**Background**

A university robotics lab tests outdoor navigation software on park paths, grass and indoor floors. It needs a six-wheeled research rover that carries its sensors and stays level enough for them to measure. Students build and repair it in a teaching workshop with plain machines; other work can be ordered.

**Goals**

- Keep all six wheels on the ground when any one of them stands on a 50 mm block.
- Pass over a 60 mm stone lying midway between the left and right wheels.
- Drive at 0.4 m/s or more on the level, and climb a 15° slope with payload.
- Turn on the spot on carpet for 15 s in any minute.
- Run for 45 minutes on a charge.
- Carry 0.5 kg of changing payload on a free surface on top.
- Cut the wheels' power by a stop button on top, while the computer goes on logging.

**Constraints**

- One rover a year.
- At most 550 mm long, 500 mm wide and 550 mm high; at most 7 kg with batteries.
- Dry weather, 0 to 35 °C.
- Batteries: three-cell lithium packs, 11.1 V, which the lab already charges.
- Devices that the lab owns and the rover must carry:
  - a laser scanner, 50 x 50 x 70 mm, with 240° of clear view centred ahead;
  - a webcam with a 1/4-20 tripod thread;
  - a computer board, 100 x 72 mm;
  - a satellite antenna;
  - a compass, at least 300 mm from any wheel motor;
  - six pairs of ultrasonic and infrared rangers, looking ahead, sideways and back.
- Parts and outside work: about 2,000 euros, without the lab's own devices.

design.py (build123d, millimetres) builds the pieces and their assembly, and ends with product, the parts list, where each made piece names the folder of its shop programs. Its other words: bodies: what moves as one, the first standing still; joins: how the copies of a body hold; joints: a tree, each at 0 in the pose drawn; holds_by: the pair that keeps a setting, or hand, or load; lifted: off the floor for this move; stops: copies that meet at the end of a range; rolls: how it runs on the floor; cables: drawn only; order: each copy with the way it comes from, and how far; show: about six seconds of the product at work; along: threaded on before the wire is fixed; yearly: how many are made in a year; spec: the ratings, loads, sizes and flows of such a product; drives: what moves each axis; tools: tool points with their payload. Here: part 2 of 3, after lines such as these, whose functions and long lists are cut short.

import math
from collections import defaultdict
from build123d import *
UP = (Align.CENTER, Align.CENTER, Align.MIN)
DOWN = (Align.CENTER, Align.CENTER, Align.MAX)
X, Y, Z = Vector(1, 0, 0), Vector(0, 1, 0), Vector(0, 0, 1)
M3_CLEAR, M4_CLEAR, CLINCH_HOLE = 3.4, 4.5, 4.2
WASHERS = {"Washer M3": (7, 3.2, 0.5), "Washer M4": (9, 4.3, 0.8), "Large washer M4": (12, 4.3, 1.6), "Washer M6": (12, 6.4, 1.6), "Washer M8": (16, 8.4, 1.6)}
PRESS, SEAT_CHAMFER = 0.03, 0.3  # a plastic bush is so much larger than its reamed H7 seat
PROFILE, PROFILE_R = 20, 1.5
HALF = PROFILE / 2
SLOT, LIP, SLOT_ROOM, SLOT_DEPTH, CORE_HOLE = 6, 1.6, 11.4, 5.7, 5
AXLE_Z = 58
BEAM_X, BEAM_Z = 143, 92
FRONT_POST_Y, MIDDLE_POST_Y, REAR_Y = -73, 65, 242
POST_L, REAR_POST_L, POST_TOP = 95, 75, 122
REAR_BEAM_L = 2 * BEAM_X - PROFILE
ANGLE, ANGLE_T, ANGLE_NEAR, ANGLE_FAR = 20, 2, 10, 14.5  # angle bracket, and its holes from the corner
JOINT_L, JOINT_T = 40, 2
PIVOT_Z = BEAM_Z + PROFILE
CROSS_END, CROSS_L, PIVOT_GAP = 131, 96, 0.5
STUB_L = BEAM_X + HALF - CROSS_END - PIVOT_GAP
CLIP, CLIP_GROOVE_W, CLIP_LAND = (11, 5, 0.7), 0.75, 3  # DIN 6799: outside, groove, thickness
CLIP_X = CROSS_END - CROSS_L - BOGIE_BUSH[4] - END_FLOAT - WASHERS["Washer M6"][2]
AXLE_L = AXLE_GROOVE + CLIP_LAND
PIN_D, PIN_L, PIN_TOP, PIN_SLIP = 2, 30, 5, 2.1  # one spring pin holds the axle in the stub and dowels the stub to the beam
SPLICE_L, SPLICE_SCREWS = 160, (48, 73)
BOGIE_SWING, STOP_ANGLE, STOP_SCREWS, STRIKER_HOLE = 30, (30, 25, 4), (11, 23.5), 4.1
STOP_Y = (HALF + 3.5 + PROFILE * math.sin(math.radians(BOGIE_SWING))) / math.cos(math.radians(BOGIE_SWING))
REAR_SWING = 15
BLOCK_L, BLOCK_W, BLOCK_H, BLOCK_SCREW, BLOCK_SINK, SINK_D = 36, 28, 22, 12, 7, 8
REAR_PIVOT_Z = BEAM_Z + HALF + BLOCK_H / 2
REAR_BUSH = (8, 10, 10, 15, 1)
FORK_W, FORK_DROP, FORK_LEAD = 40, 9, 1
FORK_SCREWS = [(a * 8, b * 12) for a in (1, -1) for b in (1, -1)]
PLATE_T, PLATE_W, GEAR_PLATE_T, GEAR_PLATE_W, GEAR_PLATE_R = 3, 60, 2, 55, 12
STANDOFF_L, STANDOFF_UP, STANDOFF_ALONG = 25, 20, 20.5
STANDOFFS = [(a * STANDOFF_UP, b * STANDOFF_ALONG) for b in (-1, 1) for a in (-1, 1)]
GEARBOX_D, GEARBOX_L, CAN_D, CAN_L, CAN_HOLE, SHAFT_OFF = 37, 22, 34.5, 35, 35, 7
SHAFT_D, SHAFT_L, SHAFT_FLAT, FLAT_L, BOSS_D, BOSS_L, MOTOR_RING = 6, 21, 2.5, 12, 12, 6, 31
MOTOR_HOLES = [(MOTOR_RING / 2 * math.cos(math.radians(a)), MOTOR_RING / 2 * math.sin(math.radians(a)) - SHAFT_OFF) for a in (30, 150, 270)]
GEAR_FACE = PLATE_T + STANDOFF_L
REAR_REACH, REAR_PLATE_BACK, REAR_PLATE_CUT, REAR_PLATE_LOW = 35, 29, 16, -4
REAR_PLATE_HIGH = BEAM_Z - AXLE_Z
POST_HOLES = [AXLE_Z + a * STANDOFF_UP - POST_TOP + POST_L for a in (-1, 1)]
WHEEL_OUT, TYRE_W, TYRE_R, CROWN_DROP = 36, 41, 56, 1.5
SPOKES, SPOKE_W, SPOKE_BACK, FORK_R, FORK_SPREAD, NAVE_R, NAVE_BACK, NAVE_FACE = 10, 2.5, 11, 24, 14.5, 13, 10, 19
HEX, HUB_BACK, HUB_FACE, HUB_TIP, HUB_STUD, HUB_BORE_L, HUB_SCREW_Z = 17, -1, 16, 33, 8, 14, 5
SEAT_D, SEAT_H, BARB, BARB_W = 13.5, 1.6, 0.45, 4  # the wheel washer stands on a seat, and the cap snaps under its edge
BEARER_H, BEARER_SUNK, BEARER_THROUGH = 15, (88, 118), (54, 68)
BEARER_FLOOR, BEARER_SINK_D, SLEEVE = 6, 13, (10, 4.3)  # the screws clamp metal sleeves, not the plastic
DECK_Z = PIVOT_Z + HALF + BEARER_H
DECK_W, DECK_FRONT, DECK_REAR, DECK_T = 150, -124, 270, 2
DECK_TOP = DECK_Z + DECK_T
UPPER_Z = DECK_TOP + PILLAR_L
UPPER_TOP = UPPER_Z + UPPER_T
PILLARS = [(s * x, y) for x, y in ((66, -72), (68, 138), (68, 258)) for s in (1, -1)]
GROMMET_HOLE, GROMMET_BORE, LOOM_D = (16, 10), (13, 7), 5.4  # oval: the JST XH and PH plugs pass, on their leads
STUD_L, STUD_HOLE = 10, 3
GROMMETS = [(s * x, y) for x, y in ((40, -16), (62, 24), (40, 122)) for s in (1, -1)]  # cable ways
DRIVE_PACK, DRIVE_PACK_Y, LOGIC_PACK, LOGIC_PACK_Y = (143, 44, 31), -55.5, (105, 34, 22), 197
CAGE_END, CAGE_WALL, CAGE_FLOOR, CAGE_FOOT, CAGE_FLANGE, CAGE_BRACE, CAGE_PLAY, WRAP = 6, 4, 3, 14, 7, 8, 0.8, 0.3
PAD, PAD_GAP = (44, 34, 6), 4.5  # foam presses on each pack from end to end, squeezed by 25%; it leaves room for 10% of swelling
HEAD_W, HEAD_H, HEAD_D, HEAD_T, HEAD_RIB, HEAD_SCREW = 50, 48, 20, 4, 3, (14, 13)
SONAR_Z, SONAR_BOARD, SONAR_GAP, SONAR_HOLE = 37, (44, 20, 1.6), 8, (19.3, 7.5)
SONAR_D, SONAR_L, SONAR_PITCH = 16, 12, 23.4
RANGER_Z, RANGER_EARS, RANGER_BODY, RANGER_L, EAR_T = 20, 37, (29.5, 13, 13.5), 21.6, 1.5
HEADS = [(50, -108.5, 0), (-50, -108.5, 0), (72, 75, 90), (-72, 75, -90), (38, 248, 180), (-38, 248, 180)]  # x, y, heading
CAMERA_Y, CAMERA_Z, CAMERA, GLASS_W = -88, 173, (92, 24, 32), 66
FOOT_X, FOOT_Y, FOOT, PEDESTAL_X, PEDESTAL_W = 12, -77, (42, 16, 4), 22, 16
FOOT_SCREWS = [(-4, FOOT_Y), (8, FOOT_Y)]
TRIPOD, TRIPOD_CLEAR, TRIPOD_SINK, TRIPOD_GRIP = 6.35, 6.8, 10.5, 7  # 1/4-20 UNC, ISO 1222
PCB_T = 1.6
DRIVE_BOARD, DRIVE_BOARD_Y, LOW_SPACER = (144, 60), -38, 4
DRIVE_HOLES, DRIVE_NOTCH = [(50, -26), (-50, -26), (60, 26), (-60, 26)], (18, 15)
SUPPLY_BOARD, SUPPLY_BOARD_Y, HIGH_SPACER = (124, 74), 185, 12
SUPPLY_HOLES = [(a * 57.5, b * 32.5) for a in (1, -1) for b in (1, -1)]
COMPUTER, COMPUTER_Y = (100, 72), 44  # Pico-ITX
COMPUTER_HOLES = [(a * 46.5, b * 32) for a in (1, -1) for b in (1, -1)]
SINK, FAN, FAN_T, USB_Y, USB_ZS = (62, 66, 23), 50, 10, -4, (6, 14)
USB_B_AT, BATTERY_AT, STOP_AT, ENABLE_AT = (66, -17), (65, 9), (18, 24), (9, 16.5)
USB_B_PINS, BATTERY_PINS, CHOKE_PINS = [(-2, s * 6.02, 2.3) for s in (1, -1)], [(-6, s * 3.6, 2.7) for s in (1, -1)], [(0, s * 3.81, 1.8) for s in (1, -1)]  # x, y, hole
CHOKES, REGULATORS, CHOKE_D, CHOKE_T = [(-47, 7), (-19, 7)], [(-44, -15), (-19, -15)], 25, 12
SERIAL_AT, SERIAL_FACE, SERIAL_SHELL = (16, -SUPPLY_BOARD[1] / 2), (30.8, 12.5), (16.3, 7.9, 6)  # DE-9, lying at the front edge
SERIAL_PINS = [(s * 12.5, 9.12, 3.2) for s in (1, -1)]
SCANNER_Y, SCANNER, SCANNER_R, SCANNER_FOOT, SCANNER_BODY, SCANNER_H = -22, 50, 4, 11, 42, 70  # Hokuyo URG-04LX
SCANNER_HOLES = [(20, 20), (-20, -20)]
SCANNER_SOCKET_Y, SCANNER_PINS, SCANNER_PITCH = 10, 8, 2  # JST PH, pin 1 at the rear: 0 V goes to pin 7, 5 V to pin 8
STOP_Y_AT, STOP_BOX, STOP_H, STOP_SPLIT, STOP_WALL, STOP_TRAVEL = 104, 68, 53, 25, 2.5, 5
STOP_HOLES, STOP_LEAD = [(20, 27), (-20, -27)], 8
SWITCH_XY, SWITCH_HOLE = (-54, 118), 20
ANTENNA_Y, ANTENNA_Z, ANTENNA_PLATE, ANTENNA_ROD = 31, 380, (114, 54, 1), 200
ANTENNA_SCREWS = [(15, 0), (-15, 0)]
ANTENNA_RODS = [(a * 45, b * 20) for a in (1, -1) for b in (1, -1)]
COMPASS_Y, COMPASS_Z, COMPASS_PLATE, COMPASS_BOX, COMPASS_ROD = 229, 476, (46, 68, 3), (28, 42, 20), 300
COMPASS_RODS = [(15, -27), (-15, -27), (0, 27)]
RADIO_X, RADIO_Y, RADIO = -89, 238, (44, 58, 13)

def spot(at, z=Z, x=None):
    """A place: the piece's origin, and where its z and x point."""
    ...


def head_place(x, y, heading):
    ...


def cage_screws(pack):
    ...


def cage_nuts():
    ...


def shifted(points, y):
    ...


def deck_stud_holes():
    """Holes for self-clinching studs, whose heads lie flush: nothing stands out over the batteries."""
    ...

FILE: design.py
def make_compass():
    with BuildPart() as box:
        with BuildSketch():
            RectangleRounded(*COMPASS_BOX[:2], 2)
        extrude(amount=COMPASS_BOX[2])
        fillet(box.edges().group_by(Axis.Z)[-1], 1)
    return box.part


def make_radio():
    with BuildPart() as radio:
        Box(*RADIO, align=UP)
        fillet(radio.edges().filter_by(Axis.Y), 4.5)
        chamfer(radio.faces().filter_by(Axis.Y).edges(), 0.8)
        with Locations(spot((-6, -RADIO[1] / 2, RADIO[2] / 2), Y)):
            Cylinder(2, 3, align=UP, mode=Mode.SUBTRACT)
    return radio.part


def make_computer_board():
    with BuildPart() as board:
        with BuildSketch():
            RectangleRounded(*COMPUTER, 2)
            with Locations(*COMPUTER_HOLES):
                Circle(1.6, mode=Mode.SUBTRACT)
        extrude(amount=PCB_T)
        with Locations((-20, COMPUTER[1] / 2 - 1.5, PCB_T), (15, COMPUTER[1] / 2 - 1.5, PCB_T)):
            Box(12, 2.5, 8, align=UP)  # supply and serial headers
    return board.part


def make_computer_sink():
    with BuildPart() as sink:
        with Locations((0, 0, PCB_T)):
            Box(*SINK, align=UP)
        with Locations((0, 0, PCB_T + SINK[2])):
            with GridLocations(0, 5, 1, 13):
                Box(SINK[0], 3, 5, align=DOWN, mode=Mode.SUBTRACT)
            with GridLocations(4, 0, 14, 1):  # cut across into pins
                Box(2, SINK[1], 5, align=DOWN, mode=Mode.SUBTRACT)
        with Locations((0, 0, PCB_T + 4), (0, 0, PCB_T + 10.5)):  # gaps of the stacked modules
            Box(SINK[0], SINK[1], 4, align=UP, mode=Mode.SUBTRACT)
        with Locations((0, 0, PCB_T)):
            Box(SINK[0] - 8, SINK[1] - 8, 16, align=UP)
    return sink.part


def make_fan_frame():
    with BuildPart() as frame:
        with BuildSketch():
            RectangleRounded(FAN, FAN, 4)
            Circle(FAN / 2 - 1.4, mode=Mode.SUBTRACT)
            with GridLocations(FAN - 10, FAN - 10, 2, 2):
                Circle(2.15, mode=Mode.SUBTRACT)
        extrude(amount=FAN_T)
        Cylinder(12.5, 2, align=UP)
        with PolarLocations(18, 3):
            Box(13, 3.5, 2, align=UP)
        Cylinder(1.5, 6, align=UP)
    return frame.part


def make_fan_rotor():
    with BuildPart() as rotor:
        with Locations((0, 0, 2.2)):
            Cylinder(12.5, FAN_T - 2.6, align=UP)
            Cylinder(1.53, 4, align=UP, mode=Mode.SUBTRACT)
        with Locations(*[Rot(0, 0, 360 / 7 * k) * Location((17, 0, 6), (35, 0, 0)) for k in range(7)]):
            Box(11, 10, 0.8)
    return rotor.part


def make_usb_stack():
    with BuildPart() as stack:  # two USB A sockets, mouths toward +x
        Box(17, 14.5, 16.5, align=(Align.MAX, Align.CENTER, Align.MIN))
        with Locations(*[(0, 0, z - PCB_T) for z in USB_ZS]):
            Box(18, 12.1, 4.6, mode=Mode.SUBTRACT)
    return stack.part


def make_network_socket():
    with BuildPart() as socket:  # RJ45
        Box(18, 16, 14.5, align=(Align.MAX, Align.CENTER, Align.MIN))
        with Locations((0, 0, 7.5)):
            Box(26, 11.8, 8, mode=Mode.SUBTRACT)
    return socket.part


def make_plug(tongue, grip, relief):
    """A moulded plug: z points out of the socket, whose mouth is z = 0."""
    with BuildPart() as plug:
        Box(*tongue, align=DOWN)
        with BuildSketch():
            RectangleRounded(grip[0], grip[1], 1.5)
        extrude(amount=grip[2])
        with Locations(*[(0, s * grip[1] / 2, grip[2] / 2) for s in (1, -1)]):
            Box(0.6 * grip[0], 0.6, 0.6 * grip[2], mode=Mode.SUBTRACT)  # finger grips
        with Locations((0, 0, grip[2])):
            Cone(3.4, 2.6, relief, align=UP)
        with BuildSketch(*[Plane.XY.offset(grip[2] + relief * k / 5) for k in (1, 2, 3, 4)]):  # ribs of the bend relief
            Circle(4)
            Circle(2.3, mode=Mode.SUBTRACT)
        extrude(amount=0.7, mode=Mode.SUBTRACT)
    return plug.part


def make_usb_b_plug():
    wide, high, long = 9, 8.4, 26
    with BuildPart() as plug:  # bare shield; z points out of the socket, whose mouth is z = 0
        Box(8.54, 7.8, 9, align=DOWN)
        with BuildSketch():
            RectangleRounded(wide, high, 0.8)
        extrude(amount=long)
        with Locations(*[(s * wide / 2, 0, z) for s in (1, -1) for z in (17, 22)]):
            Box(0.6, 2.2, 2.6, mode=Mode.SUBTRACT)  # dimples that hold its two halves together
        with Locations(*[(s * wide / 2, 0, 0) for s in (1, -1)]):
            Box(0.5, 0.3, 13, align=UP, mode=Mode.SUBTRACT)  # seam
        with Locations((0, 0, long)):
            Cylinder(2.3, 2, align=UP)
        with Locations((0, 0, long + 2)):
            Cylinder(3, 4, align=UP)  # crimp on the cable
    return plug.part


def make_pins(pins):
    with BuildPart() as legs:
        with Locations(*[(x, y, 0.5) for x, y, _ in pins]):
            Cylinder(pins[0][2] / 2 - 0.15, PCB_T + 1.5, align=DOWN)
    return legs.part


def make_usb_b_socket():
    with BuildPart() as socket:
        add(make_pins(USB_B_PINS))
        with Locations((0, 0, 5.5)):
            Box(16, 12, 11)
        with Locations((8, 0, 6)):
            Box(18, 8.5, 7.8, mode=Mode.SUBTRACT)
    return socket.part


def make_serial_socket():
    wide, high = SERIAL_FACE
    with BuildPart() as socket:  # DE-9, IEC 60807-3; its flange stands on the board's edge, and it looks toward -y
        Box(wide, 12, high, align=(Align.CENTER, Align.MIN, Align.MIN))
        add(make_pins(SERIAL_PINS))
        with BuildSketch(Plane.XZ):
            with Locations((0, high / 2)):
                add(serial_shell(0))
        extrude(amount=SERIAL_SHELL[2])
    return socket.part


def serial_shell(grow):
    with BuildSketch() as shell:
        Trapezoid(SERIAL_SHELL[0] + 1 + 2 * grow, SERIAL_SHELL[1] + 2 * grow, 80, rotation=180)
        fillet(shell.vertices(), 2.5 + grow)
    return shell.sketch


def make_serial_plug():
    with BuildPart() as plug:  # DE-9 in its hood; z points out of the socket, whose flange is z = 0
        with BuildSketch(Plane.XZ):
            Polygon((-15.5, 6), (15.5, 6), (15.5, 18), (6, 38), (-6, 38), (-15.5, 18), align=None)
        extrude(amount=7.5, both=True)
        chamfer(plug.edges(), 1)
        extrude(serial_shell(0.5), amount=6)
        extrude(serial_shell(-0.01), amount=SERIAL_SHELL[2], mode=Mode.SUBTRACT)
    return plug.part


def make_logic_plug():
    with BuildPart() as plug:  # XT30; plug and socket, which pull apart along z, are one piece here
        with BuildSketch():
            SlotOverall(10.2, 5.2)
        extrude(amount=20)
        with BuildSketch(Plane.XY.offset(9.8)):
            SlotOverall(11, 6)
            SlotOverall(9.4, 4.4, mode=Mode.SUBTRACT)
        extrude(amount=0.4, mode=Mode.SUBTRACT)
    return plug.part


def make_battery_plug():
    with BuildPart() as plug:  # XT60, lying; the board's socket and the battery's plug, which pulls out toward +x, are one piece here
        with Locations((-8, 0, 4.2)):
            Box(25, 15.6, 8.4, align=(Align.MIN, Align.CENTER, Align.CENTER))
        chamfer(plug.edges().filter_by(Axis.X).group_by(Axis.Y)[0], 2)
        with Locations(*[spot((17, s * 3.6, 4.2), X) for s in (1, -1)]):
            Cylinder(3, 9, align=UP)  # shrink sleeves
        add(make_pins(BATTERY_PINS))
    return plug.part


def make_choke():
    with BuildPart() as choke:  # wound toroid on a base; its axis runs along y
        Box(16, CHOKE_T, 2, align=UP)
        add(make_pins(CHOKE_PINS))
        with BuildSketch(Plane.XZ):
            with Locations((0, 1 + CHOKE_D / 2)):
                Circle(CHOKE_D / 2 - 0.8)
                Circle(5, mode=Mode.SUBTRACT)
        extrude(amount=CHOKE_T / 2 - 0.8, both=True)
        with BuildSketch(Plane.XZ):
            with Locations((0, 1 + CHOKE_D / 2)):
                with PolarLocations(CHOKE_D / 4 + 2.1, 22):
                    Rectangle(CHOKE_D / 2 - 4.2, 1.1)
        extrude(amount=CHOKE_T / 2, both=True)
    return choke.part


def make_regulator():
    with BuildPart() as regulator:  # the heat sink is soldered to the copper of the chip's tab
        Box(22, 2, 24, align=UP)
        with Locations((0, -4.5, 0)):
            with GridLocations(5.1, 0, 5, 1):
                Box(1.6, 7, 24, align=UP)
        with Locations((0, 5.5, 0)):
            Box(10, 10, 2, align=UP)  # TO-263
    return regulator.part


def make_ferrite():
    with BuildPart() as ferrite:
        Cylinder(6.5, 22)
        chamfer(ferrite.edges().filter_by(GeomType.CIRCLE), 1.5)
        Cylinder(3.2, 32)
        with BuildSketch(*[Plane.XY.offset(s * z - 0.35) for s in (1, -1) for z in (12.5, 14.5)]):  # ribs of the bend reliefs
            Circle(4)
            Circle(2.5, mode=Mode.SUBTRACT)
        extrude(amount=0.7, mode=Mode.SUBTRACT)
        Cylinder(2, 32, mode=Mode.SUBTRACT)
    return ferrite.part


def make_balance_plug():
    with BuildPart() as plug:  # JST XH, four pins, in its socket
        Box(13.5, 6, 8, align=UP)
        with Locations((0, 0, 8)):
            Box(11.5, 4.5, 4, align=UP)
        with Locations((4, -3, 0), (-4, -3, 0)):
            Box(1, 1.4, 8, align=UP)
    return plug.part


def make_aerial_plug():
    with BuildPart() as plug:  # SMA
        with BuildSketch():
            RegularPolygon(4, 6, major_radius=False)
        extrude(amount=6)
        Cylinder(3.6, 9, align=UP)
        Cylinder(2.2, 14, align=UP)
        Cylinder(3.1, 4, align=UP, mode=Mode.SUBTRACT)
    return plug.part


def make_cable_tie():
    with BuildPart() as tie:  # round a profile and the cables on its +x face
        for grow, mode in ((1, Mode.ADD), (0, Mode.SUBTRACT)):
            with BuildSketch() as loop:
                Polygon((-HALF - grow, -HALF - grow), (HALF + grow, -HALF - grow), (HALF + 5.5 + grow, -4), (HALF + 5.5 + grow, 4), (HALF + grow, HALF + grow), (-HALF - grow, HALF + grow), align=None)
                fillet(loop.vertices(), 1 + grow)
            extrude(amount=1.25, both=True, mode=mode)
        with Locations((5, HALF + 2.3, 0)):
            Box(5, 3.6, 4.4)
    return tie.part


def make_relief_tie():
    with BuildPart() as tie:  # drawn tight round a cable, it sits on the grommet and takes the pull
        Cylinder(LOOM_D / 2 + 1, 2.5, align=UP)
        with Locations((0, LOOM_D / 2 + 2, 0)):
            Box(4.4, 3.6, 2.5, align=UP)
        Cylinder(LOOM_D / 2, 2.5, align=UP, mode=Mode.SUBTRACT)
    return tie.part


def make_grommet():
    with BuildPart() as grommet:
        with BuildSketch():
            SlotOverall(*GROMMET_HOLE)
        extrude(amount=DECK_T)
        with BuildSketch(Plane.XY.offset(-1), Plane.XY.offset(DECK_T)):
            SlotOverall(GROMMET_HOLE[0] + 1.8, GROMMET_HOLE[1] + 1.8)
        extrude(amount=1)
        with BuildSketch():
            SlotOverall(*GROMMET_BORE)
        extrude(amount=2 * DECK_T, both=True, mode=Mode.SUBTRACT)
    return grommet.part


# ---------------------------------------------------------------- standard parts

def make_cap_screw(d, length):
    head, key = {3: (5.5, 2.5), 4: (7, 3), TRIPOD: (9.5, 4.76)}[d]
    with BuildPart() as screw:  # socket head
        Cylinder(head / 2, d, align=UP)
        chamfer(screw.edges().group_by(Axis.Z)[-1], d / 10)
        with BuildSketch(Plane.XY.offset(d)):
            RegularPolygon(key / 2, 6, major_radius=False)
        extrude(amount=-0.55 * d, mode=Mode.SUBTRACT)
        Cylinder(d / 2, length, align=DOWN)
    return screw.part


def make_slotted_screw(d, length):
    head, high = {2.5: (4.5, 1.8), 3: (5.5, 2)}[d]
    with BuildPart() as screw:  # ISO 1207
        Cylinder(head / 2, high, align=UP)
        with Locations((0, 0, high)):
            Box(head, 0.8, 0.9, align=DOWN, mode=Mode.SUBTRACT)
        Cylinder(d / 2, length, align=DOWN)
    return screw.part


def make_pan_screw(d, length):
    with BuildPart() as screw:  # cross recess
        Cylinder(2.75, 2.4, align=UP)
        fillet(screw.edges().group_by(Axis.Z)[-1], 1)
        with Locations((0, 0, 2.4)):
            with PolarLocations(0, 2, 0, 180):
                Box(2.8, 0.7, 1.3, align=DOWN, mode=Mode.SUBTRACT)
        Cylinder(d / 2, length, align=DOWN)
    return screw.part


def make_rod(d, length):
    with BuildPart() as rod:
        Cylinder(d / 2, length, align=DOWN)
    return rod.part


def make_set_screw():
    with BuildPart() as screw:  # ISO 4026 M4 x 5
        Cylinder(2, 5, align=DOWN)
        with BuildSketch():
            RegularPolygon(1, 6, major_radius=False)
        extrude(amount=-2, mode=Mode.SUBTRACT)
    return screw.part


def make_nut(d, flats, high, collar=0):
    """A hexagon nut, standoff or, with a collar, nylon-insert nut."""
    with BuildPart() as nut:
        Cylinder(0.59 * flats, high, align=UP)
        chamfer(nut.edges().filter_by(GeomType.CIRCLE), 0.09 * flats)
        with BuildSketch():
            RegularPolygon(flats / 2, 6, major_radius=False)
        extrude(amount=high, mode=Mode.INTERSECT)
        if collar:
            with Locations((0, 0, high)):
                Cone(0.47 * flats, 0.4 * flats, collar, align=UP)
        Cylinder(d / 2, high + collar, align=UP, mode=Mode.SUBTRACT)
    return nut.part


def make_hammer_nut():
    with BuildPart() as nut:  # its sprung ball presses on the slot's floor, so that it stays where it is put
        with BuildSketch(Plane.YZ.offset(2.9)):
            Polygon((-5, 0), (-5, -2.1), (-4, -3.1), (4, -3.1), (5, -2.1), (5, 0), (2.9, 0), (2.9, 1.3), (-2.9, 1.3), (-2.9, 0), align=None)
        extrude(amount=-10)
        with Locations((-4.8, 0, LIP - SLOT_DEPTH + 1.5)):
            Sphere(1.5)
        Cylinder(2, 8, mode=Mode.SUBTRACT)
    return nut.part


def make_clinch_nut():
    with BuildPart() as nut:  # M3
        Cylinder(3.15, 1.5, align=UP)
        Cylinder(CLINCH_HOLE / 2, 0.9, align=DOWN)
        Cylinder(1.5, 4, mode=Mode.SUBTRACT)
    return nut.part


def make_shoulder_screw():
    with BuildPart() as screw:  # ISO 7379, 8 x 40, M6
        with Locations((0, 0, FORK_W)):
            Cylinder(6.5, 5.5, align=UP)
        with BuildSketch(Plane.XY.offset(FORK_W + 5.5)):
            RegularPolygon(2, 6, major_radius=False)
        extrude(amount=-3.3, mode=Mode.SUBTRACT)
        Cylinder(REAR_BUSH[0] / 2 - 0.015, FORK_W, align=UP)
        Cylinder(3, 11, align=DOWN)
    return screw.part


def make_bush(bore, outside, length, flange, thick):
    with BuildPart() as bush:  # the flange's underside is z = 0
        Cylinder((outside + PRESS) / 2, length - thick, align=DOWN)
        chamfer(bush.edges().group_by(Axis.Z)[0], 0.3 * thick)
        Cylinder(flange / 2, thick, align=UP)
        Cylinder(bore / 2 + 0.01, 2 * length, mode=Mode.SUBTRACT)
        chamfer(bush.edges().group_by(Axis.Z)[-1].sort_by(SortBy.RADIUS)[0], 0.3)
    return bush.part


def make_clip():
    with BuildPart() as clip:  # DIN 6799, open toward +x
        with BuildSketch():
            Circle(CLIP[0] / 2)
            Circle(CLIP[1] / 2, mode=Mode.SUBTRACT)
            Rectangle(CLIP[0], 4.1, align=(Align.MIN, Align.CENTER), mode=Mode.SUBTRACT)
        extrude(amount=CLIP[2])
    return clip.part


def make_spring_pin():
    with BuildPart() as pin:  # ISO 8752, as it sits in its hole
        Cylinder(PIN_D / 2, PIN_L, align=DOWN)
        chamfer(pin.edges().filter_by(GeomType.CIRCLE), 0.2)
        Cylinder(PIN_D / 2 - 0.4, PIN_L, align=DOWN, mode=Mode.SUBTRACT)
        Box(PIN_D, 0.24, PIN_L, align=(Align.MIN, Align.CENTER, Align.MAX), mode=Mode.SUBTRACT)
    return pin.part


def make_stud():
    with BuildPart() as stud:  # self-clinching, M3; its head lies flush in the sheet
        Cylinder(STUD_HOLE / 2, STUD_L, align=UP)
        chamfer(stud.edges().group_by(Axis.Z)[-1], 0.35)
    return stud.part


# ---------------------------------------------------------------- where each copy sits, and how it gets there

places, bodies, joins, groups = defaultdict(list), defaultdict(list), [], []


def numbers(vector):
    return [round(v, 4) + 0.0 for v in vector]


class Group:
    """Pieces that are put together on the bench. Places and ways are given in the group's own frame."""

    def __init__(self, name, body="frame", frame=Location()):
        self.name, self.body, self.frame, self.steps = name, body, frame, []

    def way(self, vector):
        return numbers((self.frame * Pos(vector)).position - self.frame.position)

    def copy(self, piece, place=Location(), body=None):
        places[piece].append(self.frame * place)
        name = f"{piece}-{len(places[piece])}"
        bodies[body or self.body].append(name)
        return name

    def step(self, names, way=None, travel=30, **more):
        self.steps.append({"put": list(names), **({"from": self.way(way), "travel": travel} if way else {}), **more})

    def put(self, piece, place=Location(), way=None, travel=30, body=None, **more):
        name = self.copy(piece, place, body)
        self.step([name], way, travel, **more)
        return name

    def take(self, group, way=None, travel=30):
        groups.append({"group": group.name, "steps": group.steps})
        self.step(["@" + group.name], way, travel)

    def screw(self, piece, at, out, travel=None):
        """A screw, with its captive washer if it has one, on the face at this point."""
        washers = [self.copy(WASHER_OF[piece], spot(at, out))] if piece in CAPTIVE else []
        name = self.copy(piece, spot(Vector(at) + out * (WASHERS[CAPTIVE[piece]][2] if washers else 0), out))
        self.step([name, *washers], out, travel or SCREW_L[piece] + 3)
        return name

    def slot_nut(self, at, out, along, travel):
        """A slot nut under this point of a profile's face."""
        return self.put("Hammer nut", spot(Vector(at) - out * LIP, out, along), along, travel)

    def bracket(self, corner, near, far, way):
        """An angle bracket whose legs run toward near and far; the leg with the near hole is screwed on."""
        name = self.put("Angle bracket", spot(corner, far.cross(near), far), way, 25)
        self.screw("Screw M4x8", Vector(corner) + near * ANGLE_NEAR + far * ANGLE_T, far)
        return name


SCREW_L = {"Screw M3x5": 5, "Screw M3x6": 6, "Screw M3x10": 10, "Screw M3x20": 20, "Screw M4x8": 8, "Screw M4x10": 10, "Screw M4x12": 12, "Screw M4x20": 20, "Screw M4x22": 22, "Screw M4x30": 30,
           "Bearer screw": 12, "Cheese screw M3x8": 8, "Deck screw": 8, "Sonar screw": 16, "Ranger screw": 9.5, "Tripod screw": 12.7}
CAPTIVE = {"Screw M3x6": "Washer M3", "Screw M3x20": "Washer M3", "Deck screw": "Washer M3", "Screw M4x8": "Washer M4", "Screw M4x10": "Washer M4", "Screw M4x30": "Large washer M4", "Bearer screw": "Large washer M4"}
WASHER_OF = {screw: screw.replace("Screw", "Washer").replace("screw", "washer") for screw in CAPTIVE}
SIDES = {"left": 1, "right": -1}
WHEEL_Y = {"front": FRONT_POST_Y - STANDOFF_ALONG, "middle": MIDDLE_POST_Y + STANDOFF_ALONG, "rear": REAR_Y + REAR_REACH}
wheels, stops = [], []


def drive_frame(side, row):
    s, to_post = SIDES[side], Y if row == "front" else -Y
    return spot((s * (BEAM_X + HALF), WHEEL_Y[row], AXLE_Z), s * X, to_post.cross(s * X))


def drive_unit(side, row, body):
    """Gearmotor, gearbox plate, standoffs and motor plate."""
    wheel = f"{side} {row} wheel"
    unit = Group(f"{side} {row} drive", body, drive_frame(side, row))
    kind, face = "Encoder motor" if row == "middle" else "Motor", Pos(0, 0, GEAR_FACE)
    motor, shaft = unit.copy(kind, face), unit.copy(kind + " shaft", face, wheel)
    tail = spot((0, -SHAFT_OFF, GEAR_FACE - GEARBOX_L - CAN_L), -Z, Y)
    unit.step([motor, shaft, *[unit.copy(piece, tail) for piece in ("Encoder board", "Encoder disc", "Encoder hub") if row == "middle"]])
    unit.put("Gearbox plate", face, Z)
    for x, y in MOTOR_HOLES:
        unit.screw("Screw M3x5", (x, y, GEAR_FACE + GEAR_PLATE_T), Z)  # these, and all screws of the drives and the frame, go in with thread locker
    for x, y in STANDOFFS:
        unit.put("Standoff", Pos(x, y, PLATE_T), -Z, 10)
        unit.screw("Screw M4x8", (x, y, GEAR_FACE + GEAR_PLATE_T), Z)
    upright = Location() if row != "rear" or unit.way(X)[2] > 0 else spot((0, 0, PLATE_T), -Z, -X)
    unit.put("Rear motor plate" if row == "rear" else "Motor plate", upright, -Z, 50)
    for x, y in STANDOFFS if row == "rear" else STANDOFFS[:2]:
        unit.screw("Screw M4x10", (x, y, 0), -Z)
    wheels.append({"name": wheel, "on": body, "side": side, "row": row, "motor": motor, "shaft": shaft})
    return unit


def leg(side, row):
    """A post with its two brackets and its drive."""
    s, body = SIDES[side], f"{side} bogie"
    y, inward = (FRONT_POST_Y, Y) if row == "front" else (MIDDLE_POST_Y, -Y)
    group = Group(f"{side} {row} leg", body)
    group.put("Post", Pos(s * BEAM_X, y, POST_TOP - POST_L))
    for up in (-Z, Z):
        corner = Vector(s * BEAM_X, y, BEAM_Z) + inward * HALF + up * HALF
        group.slot_nut(corner + up * ANGLE_NEAR, inward, up, 55)
        group.bracket(corner, up, inward, inward)
    group.take(drive_unit(side, row, body), s * X, 45)
    for z in POST_HOLES:
        group.screw("Screw M4x30", (s * (BEAM_X - HALF), y, POST_TOP - POST_L + z), -s * X)  # 1 N m, as the washer bridges the slot
    return group


def side_bogie(side):
    """Beam, two legs and the stub with its axle, in the fixed half of the cross member."""
    s, body = SIDES[side], f"{side} bogie"
    out, centre, pivot = s * X, Vector(s * BEAM_X, 0, BEAM_Z), Vector(0, 0, PIVOT_Z)
    stub = Group(f"{side} stub", body)
    end = stub.put("Cross stub", spot(pivot + out * (CROSS_END + PIVOT_GAP), out, Y))
    for d in (Y, -Y):
        stub.slot_nut(centre + Z * PROFILE + d * HALF, d, out, 20)
        stub.bracket(centre + (Z + d) * HALF, Z, d, d)
    axle = stub.put("Bogie axle", spot(centre + Z * PROFILE + out * HALF, -out, Y), -out, STUB_L + 5)
    pin = stub.put("Spring pin", Pos(centre + Z * (PROFILE + PIN_TOP)), Z, PIN_L + 5)
    joins.extend([[axle, end, "glue"], [pin, end, "press"], [pin, axle, "press"]])  # retaining compound fills the reamed hole

    half = Group(f"{side} cross half")
    bar = half.put("Cross half", spot(pivot + out * CROSS_END, -out, Y))
    for x in (*BEARER_SUNK[::-1], *BEARER_THROUGH[::-1]):
        half.slot_nut(pivot + out * x + Z * HALF, Z, -out, x - CROSS_END + CROSS_L + 10)
    for x in SPLICE_SCREWS[::-1]:
        for d in (Y, -Y):
            half.slot_nut(pivot + out * x + d * HALF, d, -out, x - CROSS_END + CROSS_L + 10)
    corner = pivot + out * CROSS_END - Z * HALF
    for x in STOP_SCREWS[::-1]:
        half.slot_nut(corner - out * x, -Z, out, x + 10)
    lug = half.put("Bogie stop", spot(corner, (-out).cross(-Z), -out), -Z)
    for x in STOP_SCREWS:
        half.screw("Screw M4x10", corner - out * x - Z * STOP_ANGLE[2], -Z)
    for x, way in ((CROSS_END, out), (CROSS_END - CROSS_L, -out)):
        joins.append([half.put("Bogie bush", spot(pivot + out * x, way), way, 15), bar, "press"])

    bogie = Group(f"{side} bogie", body)
    bogie.put("Bogie beam", spot(centre + Y * (FRONT_POST_Y + HALF), Y, X))
    ends = {"front": (FRONT_POST_Y + HALF + ANGLE_FAR, -Y), "middle": (MIDDLE_POST_Y - HALF - ANGLE_FAR, Y)}
    for d in (Y, -Y):
        bogie.slot_nut(centre + d * (HALF + ANGLE_FAR) + Z * HALF, Z, d, 50)
        bogie.slot_nut(centre + d * STOP_Y - out * HALF, -out, d, 50)
        stops.append({"joint": body, "at": -d.Y * BOGIE_SWING, "between": [bogie.screw("Screw M4x8", centre + d * STOP_Y - out * HALF, -out), lug]})
    for y, d in ends.values():
        for up in (Z, -Z):
            bogie.slot_nut(centre + Y * y + up * HALF, up, d, 25)
    bogie.take(stub, Z)
    for d in (Y, -Y):
        bogie.screw("Screw M4x8", centre + d * (HALF + ANGLE_FAR) + Z * (HALF + ANGLE_T), Z)
    for row, (y, d) in ends.items():
        bogie.take(leg(side, row), d)
        for up in (Z, -Z):
            bogie.screw("Screw M4x8", centre + Y * y + up * (HALF + ANGLE_T), up)
    bogie.take(half, -out, AXLE_L)
    bogie.put("Washer M6", spot(pivot + out * CLIP_X, out), -out, 15)
    joins.append([bogie.put("E-clip", spot(pivot + out * CLIP_X, -out, Z), -Z, 15), axle, "snap"])
    return bogie


def rear_bogie():
    """Cross beam, two posts with their drives, and the pivot block in its fork."""
    body, centre, pivot = "rear bogie", Vector(0, REAR_Y, BEAM_Z), Vector(0, REAR_Y, REAR_PIVOT_Z)
    block = Group("pivot block", body)
    housing = block.put("Pivot block", Pos(pivot))
    for d in (Y, -Y):
        joins.append([block.put("Rear bush", spot(pivot + d * BLOCK_W / 2, d), d, 15), housing, "press"])

    bogie = Group(body, body)
    bogie.put("Rear beam", spot(centre - X * REAR_BEAM_L / 2, X, Y))
    for s in SIDES.values():
        bogie.slot_nut(centre + X * s * BLOCK_SCREW + Z * HALF, Z, s * X, REAR_BEAM_L / 2)
    bogie.take(block, Z)
    for s in SIDES.values():
        bogie.screw("Screw M4x20", pivot + X * s * BLOCK_SCREW + Z * (BLOCK_H / 2 - BLOCK_SINK), Z)
    for side, s in SIDES.items():
        out, post = s * X, centre + X * s * BEAM_X
        group = Group(f"{side} rear leg", body)
        group.put("Rear post", Pos(post.X, post.Y, POST_TOP - REAR_POST_L))
        corner = post - out * HALF + Z * HALF
        group.slot_nut(corner + Z * ANGLE_NEAR, -out, Z, 20)
        group.slot_nut(post - Y * HALF, -Y, Z, 40)
        group.bracket(corner, Z, -out, -out)
        holes = [post + out * HALF + Z * (z - REAR_PLATE_HIGH) for z in (REAR_PLATE_HIGH, REAR_PLATE_LOW)]
        for at in holes:
            group.slot_nut(at, out, -Z, 55)
        group.take(drive_unit(side, "rear", body), out, 45)
        for at in holes:
            group.screw("Screw M4x8", at + out * PLATE_T, out)
        bogie.slot_nut(corner - out * ANGLE_FAR, Z, out, 25)
        bogie.slot_nut(post - out * PROFILE - Y * HALF, -Y, out, 25)
        bogie.take(group, out)
        bogie.screw("Screw M4x8", corner - out * ANGLE_FAR + Z * ANGLE_T, Z)
        bogie.put("Joint plate", spot(post - out * HALF - Y * HALF, -Y, X), -Y)
        for at in (post, post - out * PROFILE):
            bogie.screw("Screw M4x8", at - Y * (HALF + JOINT_T), -Y)
    fork = bogie.put("Pivot fork", Pos(pivot), Z, 30, "frame")
    bogie.put("Shoulder screw", spot(pivot + Y * FORK_W / 2, -Y), -Y, 60, "frame")
    bogie.put("Washer M6", spot(pivot + Y * FORK_W / 2, Y), Y, 15, "frame")
    bogie.put("Locknut M6", spot(pivot + Y * (FORK_W / 2 + WASHERS["Washer M6"][2]), Y), Y, 15, "frame")
    stops.extend({"joint": body, "at": s * REAR_SWING, "between": [housing, fork]} for s in (1, -1))
    return bogie


def sensor_head(number, head):
    """An ultrasonic ranger above an infrared one, on a printed bracket."""
    group, kind = Group(f"sensor head {number}", frame=head_place(*head)), "Front sonar" if head[2] == 0 else "Sonar"
    group.put("Sensor bracket")
    face = spot((0, 0, RANGER_Z), -Y, X)
    group.step([group.copy("Infrared ranger", face), group.copy("Ranger plug", face)], -Y)
    for s in (1, -1):
        group.screw("Ranger screw", (s * RANGER_EARS / 2, -EAR_T, RANGER_Z), -Y)
        group.put("Sonar spacer", spot((s * SONAR_HOLE[0], 0, SONAR_Z + s * SONAR_HOLE[1]), -Y), -Y)
    front = SONAR_GAP + SONAR_BOARD[2]
    cans = [group.copy(kind + " transducer", spot((s * SONAR_PITCH / 2, -front, SONAR_Z), -Y, X)) for s in (1, -1)]
    group.step([group.copy(kind + " board", spot((0, -SONAR_GAP, SONAR_Z), -Y, X)), *cans], -Y)
    for s in (1, -1):
        group.screw("Sonar screw", (s * SONAR_HOLE[0], -front, SONAR_Z + s * SONAR_HOLE[1]), -Y)
    return group


def mast(group, y, rods, size, length, z, platform, thick, washer=None):
    """Threaded rods, nutted to the upper deck below and to a platform above."""
    rod, nut, high, foot = f"Rod M{size}", f"Nut M{size}", 0.8 * size, UPPER_Z - size - 2
    for u, v in shifted(rods, y):
        group.put(rod, Pos(u, v, foot + length), Z, 15)
        group.put(nut, Pos(u, v, UPPER_Z - high), -Z, 10)
        group.put(nut, Pos(u, v, UPPER_TOP), Z, length)
        group.put(nut, Pos(u, v, z - high), Z, 20)
    name = group.put(platform, Pos(0, y, z), Z, 20)
    for u, v in shifted(rods, y):
        if washer:
            group.put(washer, Pos(u, v, z + thick), Z, 15)
        group.put(nut, Pos(u, v, z + thick + (WASHERS[washer][2] if washer else 0)), Z, 15)
    return name

def upper_deck():
    group, scanner = Group("upper deck"), Pos(0, SCANNER_Y, UPPER_TOP + SCANNER_FOOT)
    deck = group.put("Upper deck", Pos(0, 0, UPPER_Z))
    group.put("Scanner foot", Pos(0, SCANNER_Y, UPPER_TOP), Z)
    group.step([group.copy("Scanner body", scanner), group.copy("Scanner head", scanner), group.copy("Scanner drum", scanner, "scanner mirror")], Z)
    for x, y in shifted(SCANNER_HOLES, SCANNER_Y):
        group.screw("Screw M3x20", (x, y, UPPER_Z), -Z)
    joins.append([group.put("Mini USB plug", scanner * spot((-SCANNER / 2, -11, 7), -X, Y), -X, 12), "Scanner body-1", "press"])
    joins.append([group.put("Scanner plug", scanner * spot((-SCANNER / 2, SCANNER_SOCKET_Y, 7), -X, Y), -X, 12), "Scanner body-1", "press"])
    stop = Pos(0, STOP_Y_AT, UPPER_TOP)
    group.put("Stop base", stop, Z)
    for x, y in shifted(STOP_HOLES, STOP_Y_AT):
        group.screw("Screw M4x12", (x, y, UPPER_TOP + STOP_WALL), Z)
        group.put("Washer M4", spot((x, y, UPPER_Z), -Z), -Z, 10)
        group.put("Locknut M4", spot((x, y, UPPER_Z - WASHERS["Washer M4"][2]), -Z), -Z, 10)
    group.step([group.copy("Stop lid", stop), group.copy("Stop collar", stop), group.copy("Stop button", stop, "stop button")], Z, 40)
    switch = Pos(*SWITCH_XY, UPPER_TOP)
    group.step([group.copy("Switch body", switch), group.copy("Switch rocker", switch, "main switch")], Z)
    joins.append(["Switch body-1", deck, "snap"])
    mast(group, ANTENNA_Y, ANTENNA_RODS, 3, ANTENNA_ROD, ANTENNA_Z, "Antenna platform", ANTENNA_PLATE[2], "Washer M3")
    group.put("Antenna", Pos(0, ANTENNA_Y, ANTENNA_Z + ANTENNA_PLATE[2]), Z)
    for x, y in shifted(ANTENNA_SCREWS, ANTENNA_Y):
        group.screw("Screw M3x6", (x, y, ANTENNA_Z), -Z)
    plate = mast(group, COMPASS_Y, COMPASS_RODS, 4, COMPASS_ROD, COMPASS_Z, "Compass platform", COMPASS_PLATE[2])
    joins.append([group.put("Compass", Pos(0, COMPASS_Y, COMPASS_Z + COMPASS_PLATE[2]), Z), plate, "glue"])  # double-sided tape
    return group


def lower_deck():
    """The deck, with its self-clinching standoffs, studs and nuts."""
    group = Group("lower deck")
    deck = group.put("Lower deck", Pos(0, 0, DECK_Z))
    for piece, holes, y in (("Low standoff", DRIVE_HOLES, DRIVE_BOARD_Y), ("High standoff", COMPUTER_HOLES, COMPUTER_Y), ("High standoff", SUPPLY_HOLES, SUPPLY_BOARD_Y)):
        joins.extend([group.put(piece, Pos(u, v, DECK_Z), -Z, 20), deck, "press"] for u, v in shifted(holes, y))
    joins.extend([group.put("Clinch stud", Pos(u, v, DECK_Z), -Z, 15), deck, "press"] for u, v in deck_stud_holes())
    joins.extend([group.put("Clinch nut", Pos(u, v, DECK_TOP), Z, 10), deck, "press"] for u, v in cage_nuts())
    return group


def board(group, holes):
    """Screws a board to its standoffs."""
    rover.take(group, Z, 60)
    for u, v in holes:
        rover.screw("Screw M3x6", (group.frame * Pos(u, v, PCB_T)).position, Z)


rover = Group("rover")
rover.put("Deck bearer", Pos(0, 0, PIVOT_Z + HALF))
for side, s in SIDES.items():
    rover.take(side_bogie(side), -Z)
    for x in BEARER_SUNK:
        rover.put("Short sleeve", Pos(s * x, 0, PIVOT_Z + HALF), Z, 20)
        rover.screw("Bearer screw", (s * x, 0, PIVOT_Z + HALF + BEARER_FLOOR), Z, 25)
    for x in BEARER_THROUGH:
        rover.put("Long sleeve", Pos(s * x, 0, PIVOT_Z + HALF), Z, 20)
for d in (Y, -Y):
    rover.put("Splice plate", spot(d * HALF + Z * PIVOT_Z, d, X), d)
    for x in (s * x for x in SPLICE_SCREWS for s in SIDES.values()):
        rover.screw("Screw M4x8", X * x + d * (HALF + JOINT_T) + Z * PIVOT_Z, d)
rover.take(lower_deck(), Z)
for x in BEARER_THROUGH:
    for s in SIDES.values():
        rover.screw("Screw M4x22", (s * x, 0, DECK_TOP), Z)
rover.take(rear_bogie(), -Z)
for x, y in shifted(FORK_SCREWS, REAR_Y):
    rover.screw("Screw M4x10", (x, y, DECK_TOP), Z)
for x, y in GROMMETS:
    rover.put("Grommet", Pos(x, y, DECK_Z), Z, 10)
    rover.put("Relief tie", Pos(x, y, DECK_TOP + 1), in_place="tied")
for x, y in PILLARS:
    rover.put("Pillar", Pos(x, y, DECK_TOP), Z)
for number, head in enumerate(HEADS, 1):
    rover.take(sensor_head(number, head), Z, 60)
    for s in (1, -1):
        rover.screw("Screw M3x10", (head_place(*head) * Pos(s * HEAD_SCREW[0], HEAD_SCREW[1], HEAD_T)).position, Z)

drive_board = Group("drive board", frame=Pos(0, DRIVE_BOARD_Y, DECK_TOP + LOW_SPACER))
pcb = drive_board.put("Drive board")
for piece, at in (("USB socket", USB_B_AT), ("Battery plug", BATTERY_AT)):
    joins.append([drive_board.put(piece, Pos(*at, PCB_T), Z), pcb, "solder"])
board(drive_board, DRIVE_HOLES)

supply_board = Group("supply board", frame=Pos(0, SUPPLY_BOARD_Y, DECK_TOP + HIGH_SPACER))
pcb = supply_board.put("Supply board")
for piece, spots in (("Choke", CHOKES), ("Regulator", REGULATORS)):
    for at in spots:
        joins.append([supply_board.put(piece, Pos(*at, PCB_T), Z), pcb, "solder"])
joins.append([supply_board.put("Serial socket", Pos(*SERIAL_AT, PCB_T), Z), pcb, "solder"])
board(supply_board, SUPPLY_HOLES)
SERIAL_MOUTH = (supply_board.frame * Pos(*SERIAL_AT, PCB_T + SERIAL_FACE[1] / 2)).position
joins.append([rover.put("Serial plug", spot(SERIAL_MOUTH, -Y, X), -Y, 10), "Serial socket-1", "press"])

computer = Group("computer", frame=Pos(0, COMPUTER_Y, DECK_TOP + HIGH_SPACER))
fan, edge = Pos(0, 0, PCB_T + SINK[2]), COMPUTER[0] / 2
computer.step([computer.copy("Computer board"), computer.copy("Computer heat sink"), computer.copy("Fan frame", fan), computer.copy("Fan rotor", fan, "fan"),
               computer.copy("Network socket", Pos(edge, USB_Y - 15.7, PCB_T)), *[computer.copy("USB stack", spot((s * edge, USB_Y, PCB_T), Z, s * X)) for s in (1, -1)]])
board(computer, COMPUTER_HOLES)
USB_PLUGS = [Vector(s * edge, COMPUTER_Y + USB_Y, DECK_TOP + HIGH_SPACER + z) for s in (1, -1) for z in USB_ZS]
for k, at in enumerate(USB_PLUGS):
    joins.append([rover.put("USB plug", spot(at, X if at.X > 0 else -X, Y), X if at.X > 0 else -X, 15), f"USB stack-{k // 2 + 1}", "press"])
USB_B_MOUTH = Vector(USB_B_AT[0] + 8, DRIVE_BOARD_Y + USB_B_AT[1], DECK_TOP + LOW_SPACER + PCB_T + 6)
joins.append([rover.put("USB B plug", spot(USB_B_MOUTH, X, Y), X, 15), "USB socket-1", "press"])

rover.put("Camera foot", Pos(0, FOOT_Y, DECK_TOP), Z, 60)
for x, y in FOOT_SCREWS:
    rover.put("Washer M3", Pos(x, y, DECK_TOP + FOOT[2]), Z, 10)
    rover.put("Nut M3", Pos(x, y, DECK_TOP + FOOT[2] + WASHERS["Washer M3"][2]), Z, 10)
rover.step([rover.copy(piece, Pos(0, CAMERA_Y, CAMERA_Z)) for piece in ("Webcam", "Webcam glass")], Z, 50)
rover.screw("Tripod screw", (PEDESTAL_X, FOOT_Y, CAMERA_Z - CAMERA[2] / 2 - TRIPOD_GRIP), -Z, travel=30)

for name, pack, y in (("Drive", DRIVE_PACK, DRIVE_PACK_Y), ("Logic", LOGIC_PACK, LOGIC_PACK_Y)):
    pads = pack[0] // PAD[0]
    for k in range(pads):
        joins.append([rover.put("Battery pad", Pos((k - (pads - 1) / 2) * (PAD[0] + 1), y, DECK_Z - PAD[2]), -Z), "Lower deck-1", "glue"])
    rover.put(name + " battery", Pos(0, y, DECK_Z - PAD_GAP - pack[2]), -Z, 50)
    for s in SIDES.values():
        place = spot((0, y, DECK_Z), Z, s * X)
        rover.put(name + " cage", place, -Z, 45)
        for at in cage_screws(pack):
            rover.screw("Cheese screw M3x8", (place * Pos(*at, -CAGE_FLOOR)).position, -Z)
joins.append([rover.put("Radio", Pos(RADIO_X, RADIO_Y, BEAM_Z + HALF), Y, 70, "rear bogie"), "Rear beam-1", "glue"])  # double-sided tape

rover.take(upper_deck(), Z, 40)
for x, y in PILLARS:
    rover.screw("Deck screw", (x, y, UPPER_TOP), Z)

for w in wheels:
    frame, name = drive_frame(w["side"], w["row"]) * Pos(0, 0, WHEEL_OUT), w["name"]
    wheel, out = Group(name + " with tyre", name, frame), X * SIDES[w["side"]]
    rim, w["tyre"], foam = wheel.put("Rim"), wheel.copy("Tyre"), wheel.copy("Tyre foam")
    wheel.step([w["tyre"], foam], Z, 50)
    joins.append([w["tyre"], rim, "glue"])
    rover.put("Hub", frame, out, 25, name)
    rover.put("Set screw", frame * spot((0, SHAFT_FLAT + 5, HUB_SCREW_Z), Y), Vector(wheel.way(Y)), 10, name)  # on the flat, with thread locker
    rover.take(wheel, out, 60)
    washer = rover.put("Washer M8", frame * Pos(0, 0, NAVE_FACE + SEAT_H), out, 20, name)
    rover.put("Locknut M8", frame * Pos(0, 0, NAVE_FACE + SEAT_H + WASHERS["Washer M8"][2]), out, 20, name)
    joins.append([rover.put("Hub cap", frame * Pos(0, 0, NAVE_FACE), out, 20, name), washer, "snap"])

TIE_FRONT, TIE_MIDDLE, TIE_REAR = -41, 32.5, 58
for k, (side, s) in enumerate(SIDES.items(), 1):
    for body, beam, at, face in ((f"{side} bogie", f"Bogie beam-{k}", (s * BEAM_X, TIE_FRONT, BEAM_Z), -s * X), (f"{side} bogie", f"Bogie beam-{k}", (s * BEAM_X, TIE_MIDDLE, BEAM_Z), s * X),
                                 ("rear bogie", "Rear beam-1", (s * TIE_REAR, REAR_Y, BEAM_Z), -Y)):
        joins.append([rover.put("Cable tie", spot(at, face.cross(Z), face), body=body, in_place="tied"), beam, "tie"])

# Plugs and beads that hang on the harness
BALANCE_AT, AERIAL_AT = Vector(99, -60, 113), Vector(66, -90, UPPER_TOP + 4)
FERRITES = [(Vector(97, 16, 177), Vector(-0.45, -0.85, 0.25).normalized()), (Vector(-85, -35, 146), Y)]
AERIAL_WAY, SERVICE_AT, SERVICE_WAY = Vector(0.35, 1, 0).normalized(), Vector(-48, -16, 238), Vector(-0.6, 0, -0.8)
LOGIC_BALANCE_AT, LOGIC_PLUG_AT = Vector(68, LOGIC_PACK_Y, 120), Vector(-64, LOGIC_PACK_Y, 120)  # the logic pack is charged in its cage through these
rover.put("Balance plug", spot(BALANCE_AT, X, Z), -Y)
rover.put("Balance plug", spot(LOGIC_BALANCE_AT, X, Z), -Y)
rover.put("Logic plug", spot(LOGIC_PLUG_AT, -X, Y), -Y)
rover.put("USB plug", spot(SERVICE_AT, SERVICE_WAY, Y), Z)
rover.put("Aerial plug", spot(AERIAL_AT, AERIAL_WAY, AERIAL_WAY.cross(Z)), Z)
for at, way in FERRITES:
    rover.put("Ferrite", spot(at, way), X if at.X > 0 else -X)


# ---------------------------------------------------------------- harness

def cable(d, colour, *stations):
    """A cable through points. A body's name holds for the points after it; a point may carry its direction as three more numbers."""
    body, points = "frame", []
    for station in stations:
        if isinstance(station, str):
            body = station
        else:
            points.append((body, Vector(*tuple(station)[:3]), tuple(station)[3:]))
    through = []
    for k, (body, at, way) in enumerate(points):
        before, after = points[max(k - 1, 0)][1], points[min(k + 1, len(points) - 1)][1]
        along = Vector(way) if way else sum(((b - a).normalized() for a, b in ((before, at), (at, after)) if a != b), Vector())
        through.append([body, numbers(at), numbers(along.normalized())])
    return {"d": d, "finish": colour + " rubber", "through": through}


def coil(centre, long, short, turns, rise):
    """Points of spare cable, wound in an oval."""
    return [tuple(Vector(centre) + long * math.cos(a) + short * math.sin(a) + rise * (k / 8)) for k in range(round(8 * turns) + 1) for a in [k * math.pi / 4]]


def on_drive_board(at, high=7):
    return (at[0], DRIVE_BOARD_Y + at[1], DECK_TOP + LOW_SPACER + PCB_T + high, 0, 0, -1)


def on_supply_board(at, high=7):
    return (at[0], SUPPLY_BOARD_Y + at[1], DECK_TOP + HIGH_SPACER + PCB_T + high, 0, 0, -1)
